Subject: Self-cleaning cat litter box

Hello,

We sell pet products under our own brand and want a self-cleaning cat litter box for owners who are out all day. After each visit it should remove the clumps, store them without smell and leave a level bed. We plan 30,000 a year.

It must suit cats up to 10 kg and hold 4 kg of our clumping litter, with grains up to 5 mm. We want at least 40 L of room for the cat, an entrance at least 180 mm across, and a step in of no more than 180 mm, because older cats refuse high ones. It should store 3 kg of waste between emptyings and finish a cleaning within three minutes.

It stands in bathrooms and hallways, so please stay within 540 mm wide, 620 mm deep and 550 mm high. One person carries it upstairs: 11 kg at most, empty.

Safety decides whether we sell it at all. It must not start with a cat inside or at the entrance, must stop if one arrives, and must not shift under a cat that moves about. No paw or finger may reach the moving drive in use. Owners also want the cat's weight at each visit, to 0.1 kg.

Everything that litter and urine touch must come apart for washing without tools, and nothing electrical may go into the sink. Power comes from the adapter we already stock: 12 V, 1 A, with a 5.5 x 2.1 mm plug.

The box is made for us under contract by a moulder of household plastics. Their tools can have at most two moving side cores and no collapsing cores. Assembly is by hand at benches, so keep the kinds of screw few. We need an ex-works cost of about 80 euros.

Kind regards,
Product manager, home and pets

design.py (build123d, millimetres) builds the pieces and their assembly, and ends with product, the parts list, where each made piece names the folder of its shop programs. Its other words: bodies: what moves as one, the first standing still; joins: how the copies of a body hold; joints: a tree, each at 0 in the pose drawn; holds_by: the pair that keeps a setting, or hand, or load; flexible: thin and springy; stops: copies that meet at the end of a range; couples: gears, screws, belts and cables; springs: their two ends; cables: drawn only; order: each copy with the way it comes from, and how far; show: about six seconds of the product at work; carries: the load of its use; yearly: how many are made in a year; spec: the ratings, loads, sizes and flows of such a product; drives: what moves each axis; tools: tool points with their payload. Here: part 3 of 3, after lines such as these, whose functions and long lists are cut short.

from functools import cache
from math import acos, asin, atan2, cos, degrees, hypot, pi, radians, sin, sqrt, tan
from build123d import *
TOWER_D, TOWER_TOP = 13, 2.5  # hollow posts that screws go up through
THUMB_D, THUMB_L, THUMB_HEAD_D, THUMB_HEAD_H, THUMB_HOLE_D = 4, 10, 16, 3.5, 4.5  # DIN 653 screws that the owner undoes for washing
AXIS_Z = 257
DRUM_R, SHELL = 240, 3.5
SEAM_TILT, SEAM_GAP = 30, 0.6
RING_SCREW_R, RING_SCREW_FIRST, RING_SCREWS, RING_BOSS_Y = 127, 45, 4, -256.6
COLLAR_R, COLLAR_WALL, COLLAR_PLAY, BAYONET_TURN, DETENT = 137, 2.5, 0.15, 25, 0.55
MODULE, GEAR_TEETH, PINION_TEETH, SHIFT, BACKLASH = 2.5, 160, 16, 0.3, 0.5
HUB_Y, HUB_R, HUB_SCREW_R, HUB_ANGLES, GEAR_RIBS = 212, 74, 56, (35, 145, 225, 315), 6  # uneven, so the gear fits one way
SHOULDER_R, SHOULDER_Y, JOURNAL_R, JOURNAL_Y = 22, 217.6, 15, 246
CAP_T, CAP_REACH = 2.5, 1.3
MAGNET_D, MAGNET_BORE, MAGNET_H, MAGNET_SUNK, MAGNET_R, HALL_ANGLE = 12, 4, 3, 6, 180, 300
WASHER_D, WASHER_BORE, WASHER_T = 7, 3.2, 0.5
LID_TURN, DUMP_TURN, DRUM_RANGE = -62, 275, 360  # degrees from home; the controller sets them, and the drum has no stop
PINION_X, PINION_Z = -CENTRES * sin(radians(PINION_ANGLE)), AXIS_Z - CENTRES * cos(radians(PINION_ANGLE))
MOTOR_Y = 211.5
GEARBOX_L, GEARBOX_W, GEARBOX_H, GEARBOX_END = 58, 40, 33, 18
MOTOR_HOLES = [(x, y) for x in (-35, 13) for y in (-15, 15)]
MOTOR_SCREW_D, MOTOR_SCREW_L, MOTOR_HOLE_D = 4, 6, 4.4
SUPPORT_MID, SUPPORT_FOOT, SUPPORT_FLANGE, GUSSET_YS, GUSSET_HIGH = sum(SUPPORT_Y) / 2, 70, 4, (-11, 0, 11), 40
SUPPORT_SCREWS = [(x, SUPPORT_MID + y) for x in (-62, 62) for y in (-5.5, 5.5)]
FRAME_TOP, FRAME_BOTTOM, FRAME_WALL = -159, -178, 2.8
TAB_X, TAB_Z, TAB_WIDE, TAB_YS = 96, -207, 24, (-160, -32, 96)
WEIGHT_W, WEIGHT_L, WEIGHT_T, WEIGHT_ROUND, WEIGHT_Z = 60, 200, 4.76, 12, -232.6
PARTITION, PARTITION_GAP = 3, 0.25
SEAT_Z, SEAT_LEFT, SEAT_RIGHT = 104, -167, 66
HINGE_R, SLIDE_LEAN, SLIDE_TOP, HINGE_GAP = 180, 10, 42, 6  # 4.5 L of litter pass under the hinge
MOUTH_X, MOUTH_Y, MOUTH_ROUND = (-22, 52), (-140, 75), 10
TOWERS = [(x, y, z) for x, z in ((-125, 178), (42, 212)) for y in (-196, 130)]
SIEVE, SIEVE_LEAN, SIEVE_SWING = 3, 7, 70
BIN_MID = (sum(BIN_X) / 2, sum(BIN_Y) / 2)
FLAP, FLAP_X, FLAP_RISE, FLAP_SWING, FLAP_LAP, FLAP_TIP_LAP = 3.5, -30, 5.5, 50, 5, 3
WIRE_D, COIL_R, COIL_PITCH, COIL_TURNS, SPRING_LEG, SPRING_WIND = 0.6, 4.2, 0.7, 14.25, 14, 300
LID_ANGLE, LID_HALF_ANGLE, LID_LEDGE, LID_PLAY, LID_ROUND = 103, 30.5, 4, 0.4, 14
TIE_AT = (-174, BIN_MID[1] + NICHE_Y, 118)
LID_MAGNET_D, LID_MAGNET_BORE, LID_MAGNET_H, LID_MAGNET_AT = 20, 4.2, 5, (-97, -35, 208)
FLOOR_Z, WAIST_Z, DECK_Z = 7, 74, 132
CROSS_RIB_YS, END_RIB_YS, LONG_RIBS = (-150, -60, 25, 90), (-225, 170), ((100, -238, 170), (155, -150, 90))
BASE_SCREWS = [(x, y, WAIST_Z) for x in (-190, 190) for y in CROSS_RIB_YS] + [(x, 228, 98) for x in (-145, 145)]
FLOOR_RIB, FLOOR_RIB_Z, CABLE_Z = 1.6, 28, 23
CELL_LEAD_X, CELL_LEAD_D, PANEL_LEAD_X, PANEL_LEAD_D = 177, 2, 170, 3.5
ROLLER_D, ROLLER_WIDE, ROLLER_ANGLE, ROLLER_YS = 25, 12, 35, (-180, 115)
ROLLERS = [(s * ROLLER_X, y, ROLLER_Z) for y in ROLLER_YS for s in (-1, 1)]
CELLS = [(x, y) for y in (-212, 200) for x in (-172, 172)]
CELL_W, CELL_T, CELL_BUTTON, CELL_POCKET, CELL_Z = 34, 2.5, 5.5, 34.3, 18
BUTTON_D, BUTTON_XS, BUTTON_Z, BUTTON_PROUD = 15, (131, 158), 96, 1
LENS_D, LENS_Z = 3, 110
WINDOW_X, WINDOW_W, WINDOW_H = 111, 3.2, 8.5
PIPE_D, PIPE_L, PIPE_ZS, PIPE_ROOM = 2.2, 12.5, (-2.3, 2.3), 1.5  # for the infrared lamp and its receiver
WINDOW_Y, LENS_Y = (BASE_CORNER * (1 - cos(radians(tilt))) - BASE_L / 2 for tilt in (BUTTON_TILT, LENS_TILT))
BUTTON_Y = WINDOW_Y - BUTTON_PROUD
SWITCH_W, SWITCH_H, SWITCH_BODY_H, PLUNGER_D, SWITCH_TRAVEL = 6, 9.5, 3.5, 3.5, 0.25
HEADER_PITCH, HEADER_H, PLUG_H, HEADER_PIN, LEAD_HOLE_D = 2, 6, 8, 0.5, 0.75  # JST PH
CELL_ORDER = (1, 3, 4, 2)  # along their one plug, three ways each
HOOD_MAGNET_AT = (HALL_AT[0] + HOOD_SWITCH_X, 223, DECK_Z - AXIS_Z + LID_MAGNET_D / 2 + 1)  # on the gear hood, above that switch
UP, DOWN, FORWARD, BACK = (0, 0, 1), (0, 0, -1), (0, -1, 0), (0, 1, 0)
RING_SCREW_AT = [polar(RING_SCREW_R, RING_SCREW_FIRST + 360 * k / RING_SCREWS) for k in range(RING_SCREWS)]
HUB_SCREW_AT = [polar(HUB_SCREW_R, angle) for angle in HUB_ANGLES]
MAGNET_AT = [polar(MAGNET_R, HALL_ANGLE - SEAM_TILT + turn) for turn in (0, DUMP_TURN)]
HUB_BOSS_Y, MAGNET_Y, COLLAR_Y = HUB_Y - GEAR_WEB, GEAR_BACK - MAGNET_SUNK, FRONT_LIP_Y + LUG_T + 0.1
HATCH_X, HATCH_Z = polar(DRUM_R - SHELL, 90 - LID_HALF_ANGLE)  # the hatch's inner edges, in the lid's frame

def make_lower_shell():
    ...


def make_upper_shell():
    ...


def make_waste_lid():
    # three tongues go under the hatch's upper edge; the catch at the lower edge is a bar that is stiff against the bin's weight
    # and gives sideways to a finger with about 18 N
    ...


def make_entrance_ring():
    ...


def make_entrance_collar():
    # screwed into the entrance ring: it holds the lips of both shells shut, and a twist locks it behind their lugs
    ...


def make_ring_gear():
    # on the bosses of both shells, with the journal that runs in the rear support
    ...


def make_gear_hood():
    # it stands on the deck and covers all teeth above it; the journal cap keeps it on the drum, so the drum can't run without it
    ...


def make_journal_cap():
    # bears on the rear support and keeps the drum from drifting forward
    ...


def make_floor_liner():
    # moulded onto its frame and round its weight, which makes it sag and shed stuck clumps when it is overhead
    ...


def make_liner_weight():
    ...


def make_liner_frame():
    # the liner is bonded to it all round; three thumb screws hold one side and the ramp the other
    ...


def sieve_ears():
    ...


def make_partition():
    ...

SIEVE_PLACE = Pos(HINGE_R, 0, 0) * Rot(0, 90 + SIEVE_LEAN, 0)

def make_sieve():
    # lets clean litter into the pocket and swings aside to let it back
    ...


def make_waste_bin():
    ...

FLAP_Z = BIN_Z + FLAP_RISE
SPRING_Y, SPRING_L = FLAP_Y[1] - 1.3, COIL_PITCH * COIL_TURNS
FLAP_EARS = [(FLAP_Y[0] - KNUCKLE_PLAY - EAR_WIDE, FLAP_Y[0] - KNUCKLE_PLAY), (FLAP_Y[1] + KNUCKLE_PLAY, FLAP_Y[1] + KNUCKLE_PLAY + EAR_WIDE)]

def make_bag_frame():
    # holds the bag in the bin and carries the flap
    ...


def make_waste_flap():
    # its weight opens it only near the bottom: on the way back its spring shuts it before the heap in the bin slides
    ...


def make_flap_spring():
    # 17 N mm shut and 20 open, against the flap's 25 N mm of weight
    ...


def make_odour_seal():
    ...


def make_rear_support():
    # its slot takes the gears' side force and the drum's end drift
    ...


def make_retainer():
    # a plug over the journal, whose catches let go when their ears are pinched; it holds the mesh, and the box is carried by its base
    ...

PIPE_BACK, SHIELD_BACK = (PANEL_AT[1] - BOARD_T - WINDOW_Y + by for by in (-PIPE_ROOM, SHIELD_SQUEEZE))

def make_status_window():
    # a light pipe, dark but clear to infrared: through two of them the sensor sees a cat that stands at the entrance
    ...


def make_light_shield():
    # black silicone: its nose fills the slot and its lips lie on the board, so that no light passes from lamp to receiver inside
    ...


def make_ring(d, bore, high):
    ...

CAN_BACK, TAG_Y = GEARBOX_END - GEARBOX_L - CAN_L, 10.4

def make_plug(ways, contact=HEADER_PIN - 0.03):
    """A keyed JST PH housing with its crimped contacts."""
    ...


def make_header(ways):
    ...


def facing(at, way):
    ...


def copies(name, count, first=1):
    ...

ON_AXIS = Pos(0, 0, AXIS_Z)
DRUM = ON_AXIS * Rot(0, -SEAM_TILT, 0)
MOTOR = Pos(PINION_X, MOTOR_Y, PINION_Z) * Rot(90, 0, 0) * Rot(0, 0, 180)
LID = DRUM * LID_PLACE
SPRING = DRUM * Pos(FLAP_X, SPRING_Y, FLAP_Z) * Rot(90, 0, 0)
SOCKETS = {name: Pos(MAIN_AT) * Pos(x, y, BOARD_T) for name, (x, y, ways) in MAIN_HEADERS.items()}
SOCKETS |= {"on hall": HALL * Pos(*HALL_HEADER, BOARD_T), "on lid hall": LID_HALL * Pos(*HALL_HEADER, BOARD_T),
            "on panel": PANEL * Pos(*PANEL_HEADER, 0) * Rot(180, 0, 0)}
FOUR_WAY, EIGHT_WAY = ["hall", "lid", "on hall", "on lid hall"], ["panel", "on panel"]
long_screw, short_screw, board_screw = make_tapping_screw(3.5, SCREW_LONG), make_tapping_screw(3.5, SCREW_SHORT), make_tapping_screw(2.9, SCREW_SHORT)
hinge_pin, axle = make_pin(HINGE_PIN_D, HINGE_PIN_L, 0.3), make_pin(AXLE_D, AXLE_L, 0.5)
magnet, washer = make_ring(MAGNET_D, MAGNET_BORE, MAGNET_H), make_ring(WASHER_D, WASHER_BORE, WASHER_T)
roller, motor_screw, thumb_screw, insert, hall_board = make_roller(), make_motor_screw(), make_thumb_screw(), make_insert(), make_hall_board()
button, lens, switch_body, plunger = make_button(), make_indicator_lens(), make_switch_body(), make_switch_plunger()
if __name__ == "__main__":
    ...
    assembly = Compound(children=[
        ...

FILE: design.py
        *[SOCKETS[name] * make_plug(4) for name in FOUR_WAY],  # Four-way plug
        *[SOCKETS[name] * make_header(8) for name in EIGHT_WAY],  # Eight-way header
        *[SOCKETS[name] * make_plug(8) for name in EIGHT_WAY],  # Eight-way plug
        SOCKETS["cells"] * make_header(12),  # Twelve-way header-1
        SOCKETS["cells"] * make_plug(12),  # Twelve-way plug-1
        *[Pos(x, BUTTON_Y, BUTTON_Z) * button for x in BUTTON_XS],  # Button
        *[Pos(x, LENS_Y, LENS_Z) * lens for x in BUTTON_XS],  # Indicator lens
        Pos(WINDOW_X, WINDOW_Y, BUTTON_Z) * make_light_shield(),  # Light shield-1
        *[Pos(WINDOW_X, WINDOW_Y + PIPE_BACK, BUTTON_Z + z) * make_status_window() for z in PIPE_ZS],  # Status window
        Pos() * make_rear_support(),  # Rear support-1
        *[Pos(x, y, DECK_Z + SUPPORT_FLANGE) * long_screw for x, y in SUPPORT_SCREWS],  # Support screw
        Pos(0, SUPPORT_MID, AXIS_Z) * make_retainer(),  # Retainer-1
        DRUM * make_lower_shell(),  # Lower shell-1
        DRUM * make_upper_shell(),  # Upper shell-1
        *[DRUM * facing((x, HUB_BOSS_Y, z), BACK) * insert for x, z in HUB_SCREW_AT],  # Insert
        *[DRUM * Pos(TAB_X, y, TAB_Z) * insert for y in TAB_YS],  # Insert
        LID * make_waste_lid(),  # Waste lid-1
        LID * facing(LID_MAGNET_AT, DOWN) * make_ring(LID_MAGNET_D, LID_MAGNET_BORE, LID_MAGNET_H),  # Lid magnet-1
        LID * facing(LID_MAGNET_AT, DOWN) * Pos(0, 0, LID_MAGNET_H) * long_screw,  # Lid screw-1
        DRUM * make_entrance_ring(),  # Entrance ring-1
        DRUM * make_entrance_collar(),  # Entrance collar-1
        *[DRUM * facing((x, RING_BOSS_Y + COLLAR_WALL, z), BACK) * long_screw for x, z in RING_SCREW_AT],  # Ring screw
        DRUM * make_ring_gear(),  # Ring gear-1
        *[DRUM * facing((x, HUB_Y, z), BACK) * thumb_screw for x, z in HUB_SCREW_AT],  # Hub screw
        ON_AXIS * make_gear_hood(),  # Gear hood-1
        ON_AXIS * facing(HOOD_MAGNET_AT, BACK) * make_ring(LID_MAGNET_D, LID_MAGNET_BORE, LID_MAGNET_H),  # Hood magnet-1
        ON_AXIS * facing(HOOD_MAGNET_AT, BACK) * Pos(0, 0, LID_MAGNET_H) * long_screw,  # Hood screw-1
        DRUM * Pos(0, JOURNAL_Y, 0) * make_journal_cap(),  # Journal cap-1
        DRUM * facing((0, JOURNAL_Y + CAP_T, 0), BACK) * long_screw,  # Cap screw-1
        *[DRUM * facing((x, MAGNET_Y, z), BACK) * magnet for x, z in MAGNET_AT],  # Magnet
        *[DRUM * facing((x, MAGNET_Y + MAGNET_H, z), BACK) * washer for x, z in MAGNET_AT],  # Magnet washer
        *[DRUM * facing((x, MAGNET_Y + MAGNET_H + WASHER_T, z), BACK) * board_screw for x, z in MAGNET_AT],  # Magnet screw
        ON_AXIS * make_floor_liner(),  # Floor liner-1
        ON_AXIS * Pos(0, BIN_MID[1], WEIGHT_Z) * make_liner_weight(),  # Liner weight-1
        DRUM * make_liner_frame(),  # Liner frame-1
        *[DRUM * Pos(TAB_X, y, TAB_Z + FRAME_WALL) * thumb_screw for y in TAB_YS],  # Frame screw
        DRUM * make_partition(),  # Partition-1
        *[DRUM * facing((x, y, z - TOWER_TOP), DOWN) * long_screw for x, y, z in TOWERS],  # Partition screw
        DRUM * Pos(TIE_AT) * Pos(0, 0, TOWER_TOP) * long_screw,  # Tie screw-1
        ON_AXIS * SIEVE_PLACE * make_sieve(),  # Sieve-1
        *[ON_AXIS * facing((HINGE_R, y, 0), way) * hinge_pin for y, way in ((sieve_ears()[0][0], BACK), (sieve_ears()[1][1], FORWARD))],  # Hinge pin
        DRUM * Pos(sum(MOUTH_X) / 2, sum(MOUTH_Y) / 2, SEAT_Z + PARTITION) * make_odour_seal(),  # Odour seal-1
        DRUM * make_bag_frame(),  # Bag frame-1
        DRUM * Pos(FLAP_X, 0, FLAP_Z) * make_waste_flap(),  # Waste flap-1
        SPRING * make_flap_spring(),  # Flap spring-1
        *[DRUM * facing((FLAP_X, y, FLAP_Z), way) * hinge_pin for y, way in ((FLAP_EARS[0][0], BACK), (FLAP_EARS[1][1], FORWARD))],  # Hinge pin
        DRUM * make_waste_bin(),  # Waste bin-1
    ])


def put(names, way=None, travel=40, **more):
    return {"put": [names] if isinstance(names, str) else names, **({"from": list(way), "travel": travel} if way else {}), **more}


def made(folder, material, finish):
    return {"folder": folder, "material": material, "finish": finish}


def point(place, *at):
    return list((place * Pos(*at)).position)


def lead(d, finish, *stations):
    return {"d": d, "finish": finish, "through": [["base", list(at), list(way)] for at, way in stations]}


def into(socket, offset=0):
    """The last two stations of a lead that comes down into its plug on the main board."""
    return [(point(SOCKETS[socket], offset, 0, PLUG_H + 2), DOWN), (point(SOCKETS[socket], offset, 0, PLUG_H), DOWN)]


def into_cells(cell):
    return into("cells", 3 * HEADER_PITCH * (CELL_ORDER.index(cell) - 1.5))


def slots(x):
    return [((x, y, CABLE_Z), BACK) for y in CROSS_RIB_YS]


def off_cell(k):
    return (CELLS[k][0], CELLS[k][1] + 5, CELL_Z + CELL_T + 1.2), UP


RIGHT, LEFT = (1, 0, 0), (-1, 0, 0)
OPEN, SHUT = (-sin(radians(SEAM_TILT)), 0, cos(radians(SEAM_TILT))), (sin(radians(SEAM_TILT)), 0, -cos(radians(SEAM_TILT)))
LID_WAY = Vector(cos(radians(LID_ANGLE + SEAM_TILT)), 0, sin(radians(LID_ANGLE + SEAM_TILT)))
UNHOOK = LID_WAY.rotate(Axis.Y, LID_HALF_ANGLE - 80)
WHITE, GREY, DARK = "#ececf0 plastic", "#77746d plastic", "#34332f plastic"
GEAR_MOTOR = "worm gear motor 12 V 10 rpm, 3.5 N m, 58 x 40, shaft 8 mm"
SWITCH = "tactile switch 6 x 6 x 9.5, surface mount, 1.6 N"
MAIN_PLUGS = ["Two-way plug-1", *copies("Four-way plug", 2), "Eight-way plug-1", "Twelve-way plug-1"]
MAIN_SOCKETS = [name.replace("plug", "header") for name in MAIN_PLUGS]

product = {
    "name": "Self-cleaning cat litter box",
    "yearly": 30000,
    "pieces": {
        "Base floor": made("base_floor", "ABS", WHITE),
        "Base top": made("base_top", "ABS", WHITE),
        "Foot": made("foot", "ABS", WHITE),
        "Cell holder": made("cell_holder", "ABS", WHITE),
        "Roller": made("roller", "acetal (POM)", "white plastic"),
        "Motor bracket": made("motor_bracket", "galvanised steel DX51D", "zinc steel"),
        "Pinion": made("pinion", "sintered stainless steel", "stainless steel"),
        "Main board": made("main_board", "FR4", "green plastic"),
        "Panel board": made("panel_board", "FR4", "green plastic"),
        "Hall board": made("hall_board", "FR4", "green plastic"),
        "Button": made("button", "silicone", "#ea7a1e rubber"),
        "Indicator lens": made("indicator_lens", "PC", "#26262a plastic"),
        "Status window": made("status_window", "PC", "#26262a plastic"),
        "Light shield": made("light_shield", "silicone", "#26262a rubber"),
        "Rear support": made("rear_support", "ABS", WHITE),
        "Retainer": made("retainer", "PA6", WHITE),
        "Lower shell": made("lower_shell", "PP", WHITE),
        "Upper shell": made("upper_shell", "PP", WHITE),
        "Waste lid": made("waste_lid", "PP", WHITE),
        "Entrance ring": made("entrance_ring", "ABS", "#a9adb8 plastic"),
        "Entrance collar": made("entrance_collar", "ABS", "#a9adb8 plastic"),
        "Ring gear": made("ring_gear", "acetal (POM)", "white plastic"),
        "Gear hood": made("gear_hood", "ABS", WHITE),
        "Journal cap": made("journal_cap", "acetal (POM)", "white plastic"),
        "Floor liner": made("floor_liner", "TPE", DARK),
        "Liner weight": made("liner_weight", "mild steel S235", "zinc steel"),
        "Liner frame": made("liner_frame", "PP", DARK),
        "Partition": made("partition", "PP", GREY),
        "Sieve": made("sieve", "PP", GREY),
        "Odour seal": made("odour_seal", "foam", "black foam"),
        "Bag frame": made("bag_frame", "PP", GREY),
        "Waste flap": made("waste_flap", "PP", GREY),
        "Flap spring": {**made("flap_spring", "stainless spring steel 301", "stainless steel"), "flexible": True},
        "Waste bin": made("waste_bin", "PP", GREY),
        **{name: {"bought": "TAPPING 3.5x13"} for name in ("Base screw", "Holder screw", "Support screw", "Cap screw")},
        **{name: {"bought": "TAPPING 3.5x13", "material": "stainless steel 304"} for name in ("Ring screw", "Partition screw", "Tie screw", "Lid screw", "Hood screw")},
        "Bracket screw": {"bought": "TAPPING 3.5x9.5"},
        **{name: {"bought": "knurled thumb screw M4 x 10, low, head 16 x 3.5", "material": "stainless steel 303", "finish": "stainless steel", "grams": 6.1,
                  "threads": [{"male": True, "d": THUMB_D, "pitch": 0.7, "from": [0, 0, 0], "to": [0, 0, -THUMB_L]}]} for name in ("Hub screw", "Frame screw")},
        "Insert": {"bought": "INSERT M4x8"},
        "Board screw": {"bought": "TAPPING 2.9x9.5"},
        "Motor screw": {"bought": "ISO7380 M4x6"},  # with a thread-locking patch
        "Roller axle": {"bought": "ISO2338 5x20", "material": "stainless steel 304"},
        "Hinge pin": {"bought": "grooved pin 3 x 20, ISO 8745, stainless", "material": "stainless steel 304", "finish": "stainless steel", "grams": 1.1},
        "Magnet": {"bought": "ring magnet 12 x 4 x 3, magnetised along, neodymium", "material": "neodymium magnet", "finish": "nickel", "grams": 2.26},
        **{name: {"bought": "ring magnet 20 x 4.2 x 5, magnetised along, neodymium", "material": "neodymium magnet", "finish": "nickel", "grams": 11.3}
           for name in ("Lid magnet", "Hood magnet")},
        "Magnet washer": {"bought": "NYLON M3"},
        "Magnet screw": {"bought": "TAPPING 2.9x9.5", "material": "stainless steel 304"},
        "Rubber pad": {"bought": "FOOT 20x5"},
        "Load cell": {"bought": "half-bridge load cell 50 kg, 34 x 34 x 8, 1000 ohm, 1 mV/V, 0.8 m lead", "material": "steel", "finish": "zinc steel", "grams": 20},
        "Worm gearbox": {"bought": GEAR_MOTOR, "material": "zinc alloy", "finish": "zinc alloy", "grams": 230,
                         "threads": [{"male": False, "d": MOTOR_SCREW_D, "pitch": 0.7, "from": [x, y, 0], "to": [x, y, -6]} for x, y in MOTOR_HOLES]},
        "Motor": {"bought": GEAR_MOTOR, "material": "nickel steel", "finish": "nickel", "grams": 160},
        "Motor tags": {"bought": GEAR_MOTOR, "material": "brass", "finish": "brass", "grams": 0.22},
        "Motor shaft": {"bought": GEAR_MOTOR, "material": "steel", "finish": "steel", "grams": 18.7},
        "Power socket": {"bought": "DC barrel socket 5.5 x 2.1, for boards, 24 V 2.5 A", "material": "pbt", "finish": "black plastic", "grams": 1.65},
        "Switch body": {"bought": SWITCH, "material": "pa6", "finish": "black plastic", "grams": 0.25},
        "Switch plunger": {"bought": SWITCH, "material": "pom", "finish": "grey plastic", "grams": 0.09},
        "Hood switch": {"bought": "moulded reed switch 15 x 2.6 x 2.6, closes at 20 ampere-turns, leads bent", "material": "pbt", "finish": "black plastic",
                        "grams": 0.2},
        **{f"{word}-way {kind}": {"bought": f"JST PH {kind}, {ways} ways, 2 mm pitch, 2 A", "material": "pa6", "finish": "#f1ecdc plastic", "grams": 0.08 * ways}
           for word, ways in (("Two", 2), ("Four", 4), ("Eight", 8), ("Twelve", 12)) for kind in ("header", "plug")},
    },
    "bodies": {
        "base": ["Base floor-1", "Base top-1"],
        "drum": ["Lower shell-1", "Upper shell-1", *copies("Insert", 7), "Waste lid-1", "Lid magnet-1", "Lid screw-1",
                 "Entrance ring-1", "Entrance collar-1", *copies("Ring screw", RING_SCREWS),
                 "Ring gear-1", *copies("Hub screw", len(HUB_ANGLES)), "Journal cap-1", "Cap screw-1",
                 *copies("Magnet", 2), *copies("Magnet washer", 2), *copies("Magnet screw", 2),
                 "Floor liner-1", "Liner weight-1", "Liner frame-1", *copies("Frame screw", 3),
                 "Partition-1", *copies("Partition screw", len(TOWERS)), "Tie screw-1", *copies("Hinge pin", 4),
                 "Odour seal-1", "Bag frame-1", "Flap spring-1", "Waste bin-1"],
        "pinion": ["Pinion-1", "Motor shaft-1"],
        "sieve": ["Sieve-1"],
        "flap": ["Waste flap-1"],
        **{f"roller {k}": [f"Roller-{k}"] for k in (1, 2, 3, 4)},
        **{f"button {k}": [f"Button-{k}", f"Switch plunger-{k}"] for k in (1, 2)},
    },
    "joins": [
        *[[f"Rubber pad-{k}", f"Foot-{k}", "glue"] for k in (1, 2, 3, 4)],
        ["Pinion-1", "Motor shaft-1", "glue"],  # retaining compound; the flat carries the torque
        *[[name, "Main board-1", "solder"] for name in ["Power socket-1", *MAIN_SOCKETS]],
        *[[f"Four-way header-{k + 2}", f"Hall board-{k}", "solder"] for k in (1, 2)],
        ["Hood switch-1", "Hall board-1", "solder"],
        *[[name, "Panel board-1", "solder"] for name in ["Eight-way header-2", *copies("Switch body", 2)]],
        # the plugs are pushed in by hand and held by their friction locks
        *[[name, name.replace("plug", "header"), "press"] for name in [*MAIN_PLUGS, *copies("Four-way plug", 2, 3), "Eight-way plug-2"]],
        *[[f"Button-{k}", f"Switch plunger-{k}", "press"] for k in (1, 2)],
        *[[name, "Base top-1", "glue"] for name in copies("Indicator lens", 2)],
        *[[name, "Light shield-1", "press"] for name in copies("Status window", 2)],
        ["Light shield-1", "Base top-1", "press"],
        ["Retainer-1", "Rear support-1", "snap"],
        ["Waste lid-1", "Upper shell-1", "snap"],
        ["Entrance collar-1", "Lower shell-1", "snap"],
        ["Entrance collar-1", "Upper shell-1", "snap"],
        ["Gear hood-1", "Base top-1", "rests"],
        *[[name, "Upper shell-1", "press"] for name in copies("Insert", 2)],  # set hot
        *[[name, "Lower shell-1", "press"] for name in copies("Insert", 5, 3)],
        *[["Floor liner-1", name, "overmould"] for name in ("Liner frame-1", "Liner weight-1")],
        *[[name, "Partition-1", "press"] for name in copies("Hinge pin", 2)],
        *[[name, "Bag frame-1", "press"] for name in copies("Hinge pin", 2, 3)],
        ["Bag frame-1", "Waste bin-1", "snap"],
    ],

    "joints": [
        {"name": "drum", "type": "hinge", "on": "base", "moves": "drum", "at": [0, 0, AXIS_Z], "axis": [0, 1, 0], "range": [-DRUM_RANGE, DRUM_RANGE]},
        {"name": "pinion", "type": "hinge", "on": "base", "moves": "pinion", "at": [PINION_X, MOTOR_Y, PINION_Z], "axis": [0, 1, 0]},
        # sieve and flap are swung by their own weight as well as by litter and waste
        {"name": "sieve", "type": "hinge", "on": "drum", "moves": "sieve", "at": [HINGE_R, BIN_MID[1], AXIS_Z], "axis": [0, 1, 0],
         "range": [0, SIEVE_SWING], "holds_by": "load"},
        {"name": "flap", "type": "hinge", "on": "drum", "moves": "flap", "at": point(DRUM, FLAP_X, BIN_MID[1], FLAP_Z), "axis": [0, -1, 0],
         "range": [0, FLAP_SWING], "holds_by": "load"},
        *[{"name": f"roller {k}", "type": "hinge", "on": "base", "moves": f"roller {k}", "at": list(at), "axis": [0, 1, 0]} for k, at in enumerate(ROLLERS, 1)],
        # each switch's own dome pushes its button back
        *[{"name": f"button {k}", "type": "slide", "on": "base", "moves": f"button {k}", "at": [x, BUTTON_Y, BUTTON_Z], "axis": [0, 1, 0],
           "range": [0, SWITCH_TRAVEL]} for k, x in enumerate(BUTTON_XS, 1)],
    ],
    "stops": [
        {"joint": "sieve", "at": 0, "between": ["Sieve-1", "Liner frame-1"]},
        {"joint": "sieve", "at": SIEVE_SWING, "between": ["Sieve-1", "Partition-1"]},
        {"joint": "flap", "at": 0, "between": ["Waste flap-1", "Bag frame-1"]},
        {"joint": "flap", "at": FLAP_SWING, "between": ["Waste flap-1", "Bag frame-1"]},
    ],
    "couples": [
        {"follows": "pinion", "drive": "drum", "ratio": -GEAR_TEETH / PINION_TEETH, "between": ["Pinion-1", "Ring gear-1"]},
        # the rollers run on both shells in turn
        *[{"follows": f"roller {k}", "drive": "drum", "ratio": -2 * DRUM_R / ROLLER_D, "between": [f"Roller-{k}", "Lower shell-1"],
           "friction": True} for k in (1, 2, 3, 4)],
    ],
    "springs": [{"copy": "Flap spring-1", "from": ["drum", point(SPRING, -SPRING_LEG, -COIL_R, 0)],
                 "to": ["flap", point(SPRING, COIL_R + (FLAP + WIRE_D) / 2 + SPRING_LEG, (FLAP + WIRE_D) / 2, SPRING_L)]}],
    # 10 to 1 at 90 %. The motor draws 0.2 A idle and 1.2 A at its 3.5 N m, which it never reaches here.
    # Rated: 1.55 N m and 0.65 A at the motor, where the teeth press with the 80 N that its shaft bears for good.
    # Peak: the bridge's limit of 0.77 A gives 3.5 x (0.77 - 0.2) = 2 N m at the motor.
    # At worst, on the way back with a full bin, 3.5 kg of waste ask 6.3 N m, 4 kg of litter 4.5 and the rollers 2.1: 12.9 in all.
    "drives": [{"joint": "drum", "by": ["Worm gearbox-1", "Motor shaft-1"], "rated": 14, "peak": 18, "speed": 5.5}],
    "tools": [{"on": "Floor liner-1", "at": [0, BIN_MID[1], AXIS_Z - 200], "payload_kg": 4}],
    "carries": [{"on": ["Floor liner-1"], "newtons": 140}],  # a 10 kg cat on 4 kg of litter
    # Rails: 12 V 1 A from the wall adapter at the power socket, through a resettable fuse and a diode; 3.3 V 0.4 A from the main board's step-down converter.
    # Motor: 12 V, 0.6 A with a full bin, from the DRV8870 bridge, which limits it to 0.77 A; red and black leads. The worm is its brake.
    # Stop: the bridge's 12 V pass a MOSFET that a timer holds on only while the controller keeps reading the scale; either button clears that timer by wire.
    # The timer itself is fed through the hood's reed switch, on the fourth wire of the Hall leads.
    # Load cells: 3.3 V, one full bridge into the HX711; a three-core lead from each to the matched set's one plug. They weigh the cat and the waste, and miss a bin that is left out.
    # Hall switches: 3.3 V, on one line; one reads the home and dump magnets, the other the lid's, in a swing back before each cycle; four-core leads.
    # Buttons, lamps and the infrared cat sensor: 3.3 V; eight-core lead. The drum carries nothing electrical.
    # On the main board only the two Hall leads have like plugs, and these have the same pins, so no lead fits where it does harm.
    # The last three leads have loops, so that the base top can be lifted to unplug them.
    "cables": [
        lead(1.4, "red rubber", (point(MOTOR, CAN_BACK - 8, -TAG_Y, -GEARBOX_H / 2), RIGHT), ((46, 238, 56), (1, 2, -1)), *into("motor", -1)),
        lead(1.4, "black rubber", (point(MOTOR, CAN_BACK - 8, TAG_Y, -GEARBOX_H / 2), RIGHT), ((48, 229, 43), (1, 1, 1)), ((51, 241, 48), BACK),
             *into("motor", 1)),
        lead(CELL_LEAD_D, "grey rubber", off_cell(0), ((-CELL_LEAD_X, -194, 34), BACK), *slots(-CELL_LEAD_X), ((-CELL_LEAD_X, 165, 38), BACK),
             ((-135, 208, 44), (3, 2, 0)), ((-85, 251, 49), RIGHT), ((54, 253, 54), RIGHT), *into_cells(1)),
        lead(CELL_LEAD_D, "grey rubber", off_cell(2), ((-158, 207, 35), RIGHT), ((-128, 215, 36), (3, 1, 0)), ((-108, 236, 39), (1, 2, 0)),
             ((-80, 255, 44), RIGHT), ((59, 257, 54), RIGHT), *into_cells(3)),
        lead(CELL_LEAD_D, "grey rubber", off_cell(1), ((CELL_LEAD_X, -194, 34), BACK), *slots(CELL_LEAD_X), ((CELL_LEAD_X + 2, 170, 38), BACK),
             ((166, 232, 46), (-1, 2, 0)), ((140, 246, 50), LEFT), ((102, 248.5, 50), LEFT), *into_cells(2)),
        lead(CELL_LEAD_D, "grey rubber", off_cell(3), ((158, 207, 35), LEFT), ((134, 215, 42), (-3, 1, 1)), ((116, 230, 50), (-1, 1, 0)),
             ((93, 243, 52), (-3, 1, 0)), *into_cells(4)),
        lead(2.5, "black rubber", (point(SOCKETS["on hall"], 0, 0, PLUG_H), DOWN), ((78, 234, 86), LEFT), ((20, 236, 88), LEFT), ((10, 236, 78), DOWN),
             ((20, 236, 68), RIGHT), ((62, 226, 56), (3, -2, -1)), ((84, 205, 48), (1, -1, -1)), *into("hall")),
        lead(2.5, "black rubber", (point(SOCKETS["on lid hall"], 0, 0, PLUG_H), DOWN), ((-210, -78, 76), FORWARD), ((-208, -120, 72), FORWARD),
             ((-207, -131, 61), DOWN), ((-206, -120, 50), BACK), ((-205, -60, 42), BACK), ((-205, 110, 42), BACK), ((-178, 152, 46), (1, 1, 0)),
             ((-120, 164, 33), RIGHT), ((-30, 166, 25), RIGHT), ((30, 178, 28), (3, 1, 0.5)), ((66, 196, 44), (3, 1, 0)), *into("lid")),
        lead(PANEL_LEAD_D, "black rubber", (point(SOCKETS["on panel"], 0, 0, PLUG_H), BACK), ((141, -234, 71), DOWN), ((128, -235, 58), LEFT),
             ((80, -237, 56), LEFT), ((68, -237, 44), DOWN), ((80, -236, 32), RIGHT), ((125, -230, 35), RIGHT), ((PANEL_LEAD_X - 3, -188, 38), (0.2, 1, -0.3)),
             *slots(PANEL_LEAD_X), ((PANEL_LEAD_X, 165, 42), BACK), ((148, 195, 52), (-2, 1, 0)), ((124, 199.5, 52), LEFT), *into("panel")),
    ],
    "order": [
        put("Base floor-1"),
        put(copies("Foot", 4), UP, 80), put(copies("Rubber pad", 4), DOWN, 10), put(copies("Load cell", 4), UP, 80), put(copies("Cell holder", 4), UP, 80),
        put(copies("Holder screw", 8), UP, 80),
        *[step for k in (1, 2, 3, 4) for step in ({"group": f"roller {k}", "steps": [put(f"Roller axle-{k}"), put(f"Roller-{k}", BACK, 25)]},
                                        put(f"@roller {k}", UP, 60))],
        {"group": "drive", "steps": [put(["Worm gearbox-1", "Motor-1", "Motor tags-1", "Motor shaft-1"]), put("Motor bracket-1", FORWARD, 50),
                                     put(copies("Motor screw", 4), FORWARD, 20), put("Pinion-1", FORWARD, 20)]},
        put("@drive", UP, 90), put(copies("Bracket screw", 3), UP, 80),
        {"group": "main board", "steps": [put("Main board-1"), put(["Power socket-1", *MAIN_SOCKETS], UP, 15)]},
        put("@main board", UP, 80), put(copies("Board screw", 4), UP, 80), put(MAIN_PLUGS, UP, 15),
        {"group": "panel", "steps": [put("Panel board-1"), put("Eight-way header-2", BACK, 10), put(["Switch body-1", "Switch plunger-1"], FORWARD, 10),
                                     put(["Switch body-2", "Switch plunger-2"], FORWARD, 10), put("Eight-way plug-2", BACK, 10)]},
        *[{"group": f"hall {k}", "steps": [put(f"Hall board-{k}"), *([put("Hood switch-1", UP, 15)] if k == 1 else []),
                                           put(f"Four-way header-{k + 2}", DOWN, 10), put(f"Four-way plug-{k + 2}", DOWN, 10)]}
          for k in (1, 2)],
        {"group": "window", "steps": [put("Light shield-1"), put(copies("Status window", 2), BACK, 15)]},
        {"group": "top", "steps": [
            put("Base top-1"),
            put(copies("Indicator lens", 2), path=[[0, 7.5, 0], [0, 0, -110]]), put("@window", path=[[0, 5.5, 0], [0, 0, -100]]),
            put("@panel", DOWN, 110), put(copies("Button", 2), FORWARD, 15), put("@hall 1", DOWN, 110), put("@hall 2", DOWN, 110),
            put(copies("Board screw", 4, 5), DOWN, 100)]},
        put("@top", UP, 110), put(copies("Base screw", len(BASE_SCREWS)), DOWN, 120),
        put("Rear support-1", UP, 20), put(copies("Support screw", 4), UP, 30),
        {"group": "liner", "steps": [put(["Liner frame-1", "Liner weight-1"]), put("Floor liner-1", in_place="poured")]},
        {"group": "partition", "steps": [put("Partition-1"), put("Sieve-1", DOWN, 60), put("Hinge pin-1", FORWARD, 50), put("Hinge pin-2", BACK, 50),
                                        put("Odour seal-1", OPEN, 140)]},
        {"group": "upper", "steps": [put("Upper shell-1"), put(copies("Insert", 2), BACK, 15), put("@partition", SHUT, 260),
                                     put(copies("Partition screw", len(TOWERS)), SHUT, 140), put("Tie screw-1", OPEN, 70)]},
        {"group": "ring", "steps": [put("Entrance ring-1"), put("Entrance collar-1", BACK, 20), put(copies("Ring screw", RING_SCREWS), BACK, 20)]},
        {"group": "lid", "steps": [put("Waste lid-1"), put("Lid magnet-1", -LID_WAY, 30), put("Lid screw-1", -LID_WAY, 30)]},
        {"group": "hood", "steps": [put("Gear hood-1"), put("Hood magnet-1", BACK, 30), put("Hood screw-1", BACK, 30)]},
        {"group": "gear", "steps": [put("Ring gear-1"), *[put(copies(name, 2), BACK, 15) for name in ("Magnet", "Magnet washer", "Magnet screw")]]},
        {"group": "flap", "steps": [put("Waste flap-1"), put("Flap spring-1", BACK, 20)]},
        {"group": "bin", "steps": [put("Bag frame-1"), put("@flap", OPEN, 20), put("Hinge pin-3", FORWARD, 35), put("Hinge pin-4", BACK, 35),
                                   put("Waste bin-1", OPEN, 30)]},
        {"group": "drum", "steps": [
            put("Lower shell-1"), put(copies("Insert", 2, 3), BACK, 15), put(copies("Insert", 3, 5), OPEN, 30),
            put("@liner", path=[[0, 0, 30], [260 * v for v in OPEN]]), put(copies("Frame screw", 3), OPEN, 40), put("@upper", OPEN, 260),
            put("@ring", FORWARD, 30, turn={"at": [0, 0, AXIS_Z], "axis": [0, 1, 0], "angle": -BAYONET_TURN}),
            put("@gear", BACK, 30), put(copies("Hub screw", len(HUB_ANGLES)), BACK, 50),
            put("@hood", BACK, 70), put("Journal cap-1", BACK, 10), put("Cap screw-1", BACK, 20),
            put("@bin", OPEN, 150),
            put("@lid", path=[list(UNHOOK * 9), list(LID_WAY * 50)], turn={"at": point(LID, HATCH_X, 0, HATCH_Z), "axis": [0, 1, 0], "angle": 10})]},
        put("@drum", UP, 140), put("Retainer-1", UP, 30),
    ],
    "show": [
        {"move": {"button 1": SWITCH_TRAVEL}, "seconds": 0.2},
        {"move": {"button 1": 0, "drum": LID_TURN, "sieve": -LID_TURN - SIEVE_LEAN}, "seconds": 0.55},
        {"move": {"drum": -SIEVE_LEAN, "sieve": 0}, "seconds": 0.45, "steady": True},
        {"move": {"drum": 165}, "seconds": 1.4, "steady": True},
        {"move": {"drum": 225, "flap": FLAP_SWING, "sieve": SIEVE_SWING}, "seconds": 0.5, "steady": True},
        {"move": {"drum": DUMP_TURN}, "seconds": 0.4, "steady": True},
        {"move": {"drum": 225}, "seconds": 0.4, "steady": True},
        {"move": {"drum": 165, "flap": 0}, "seconds": 0.5, "steady": True},
        {"move": {"drum": 100}, "seconds": 0.5, "steady": True},
        {"move": {"drum": 70, "sieve": 0}, "seconds": 0.3, "steady": True},
        {"move": {"drum": -SIEVE_LEAN}, "seconds": 0.75, "steady": True},
        {"move": {"drum": -25, "sieve": 25 - SIEVE_LEAN}, "seconds": 0.3, "steady": True},
        {"move": {"drum": 0, "sieve": 0}, "seconds": 0.6},
    ],
    "spec": {"size": [480, 548, 497], "grams": 9700, "volts": 12, "watts": 12},
}
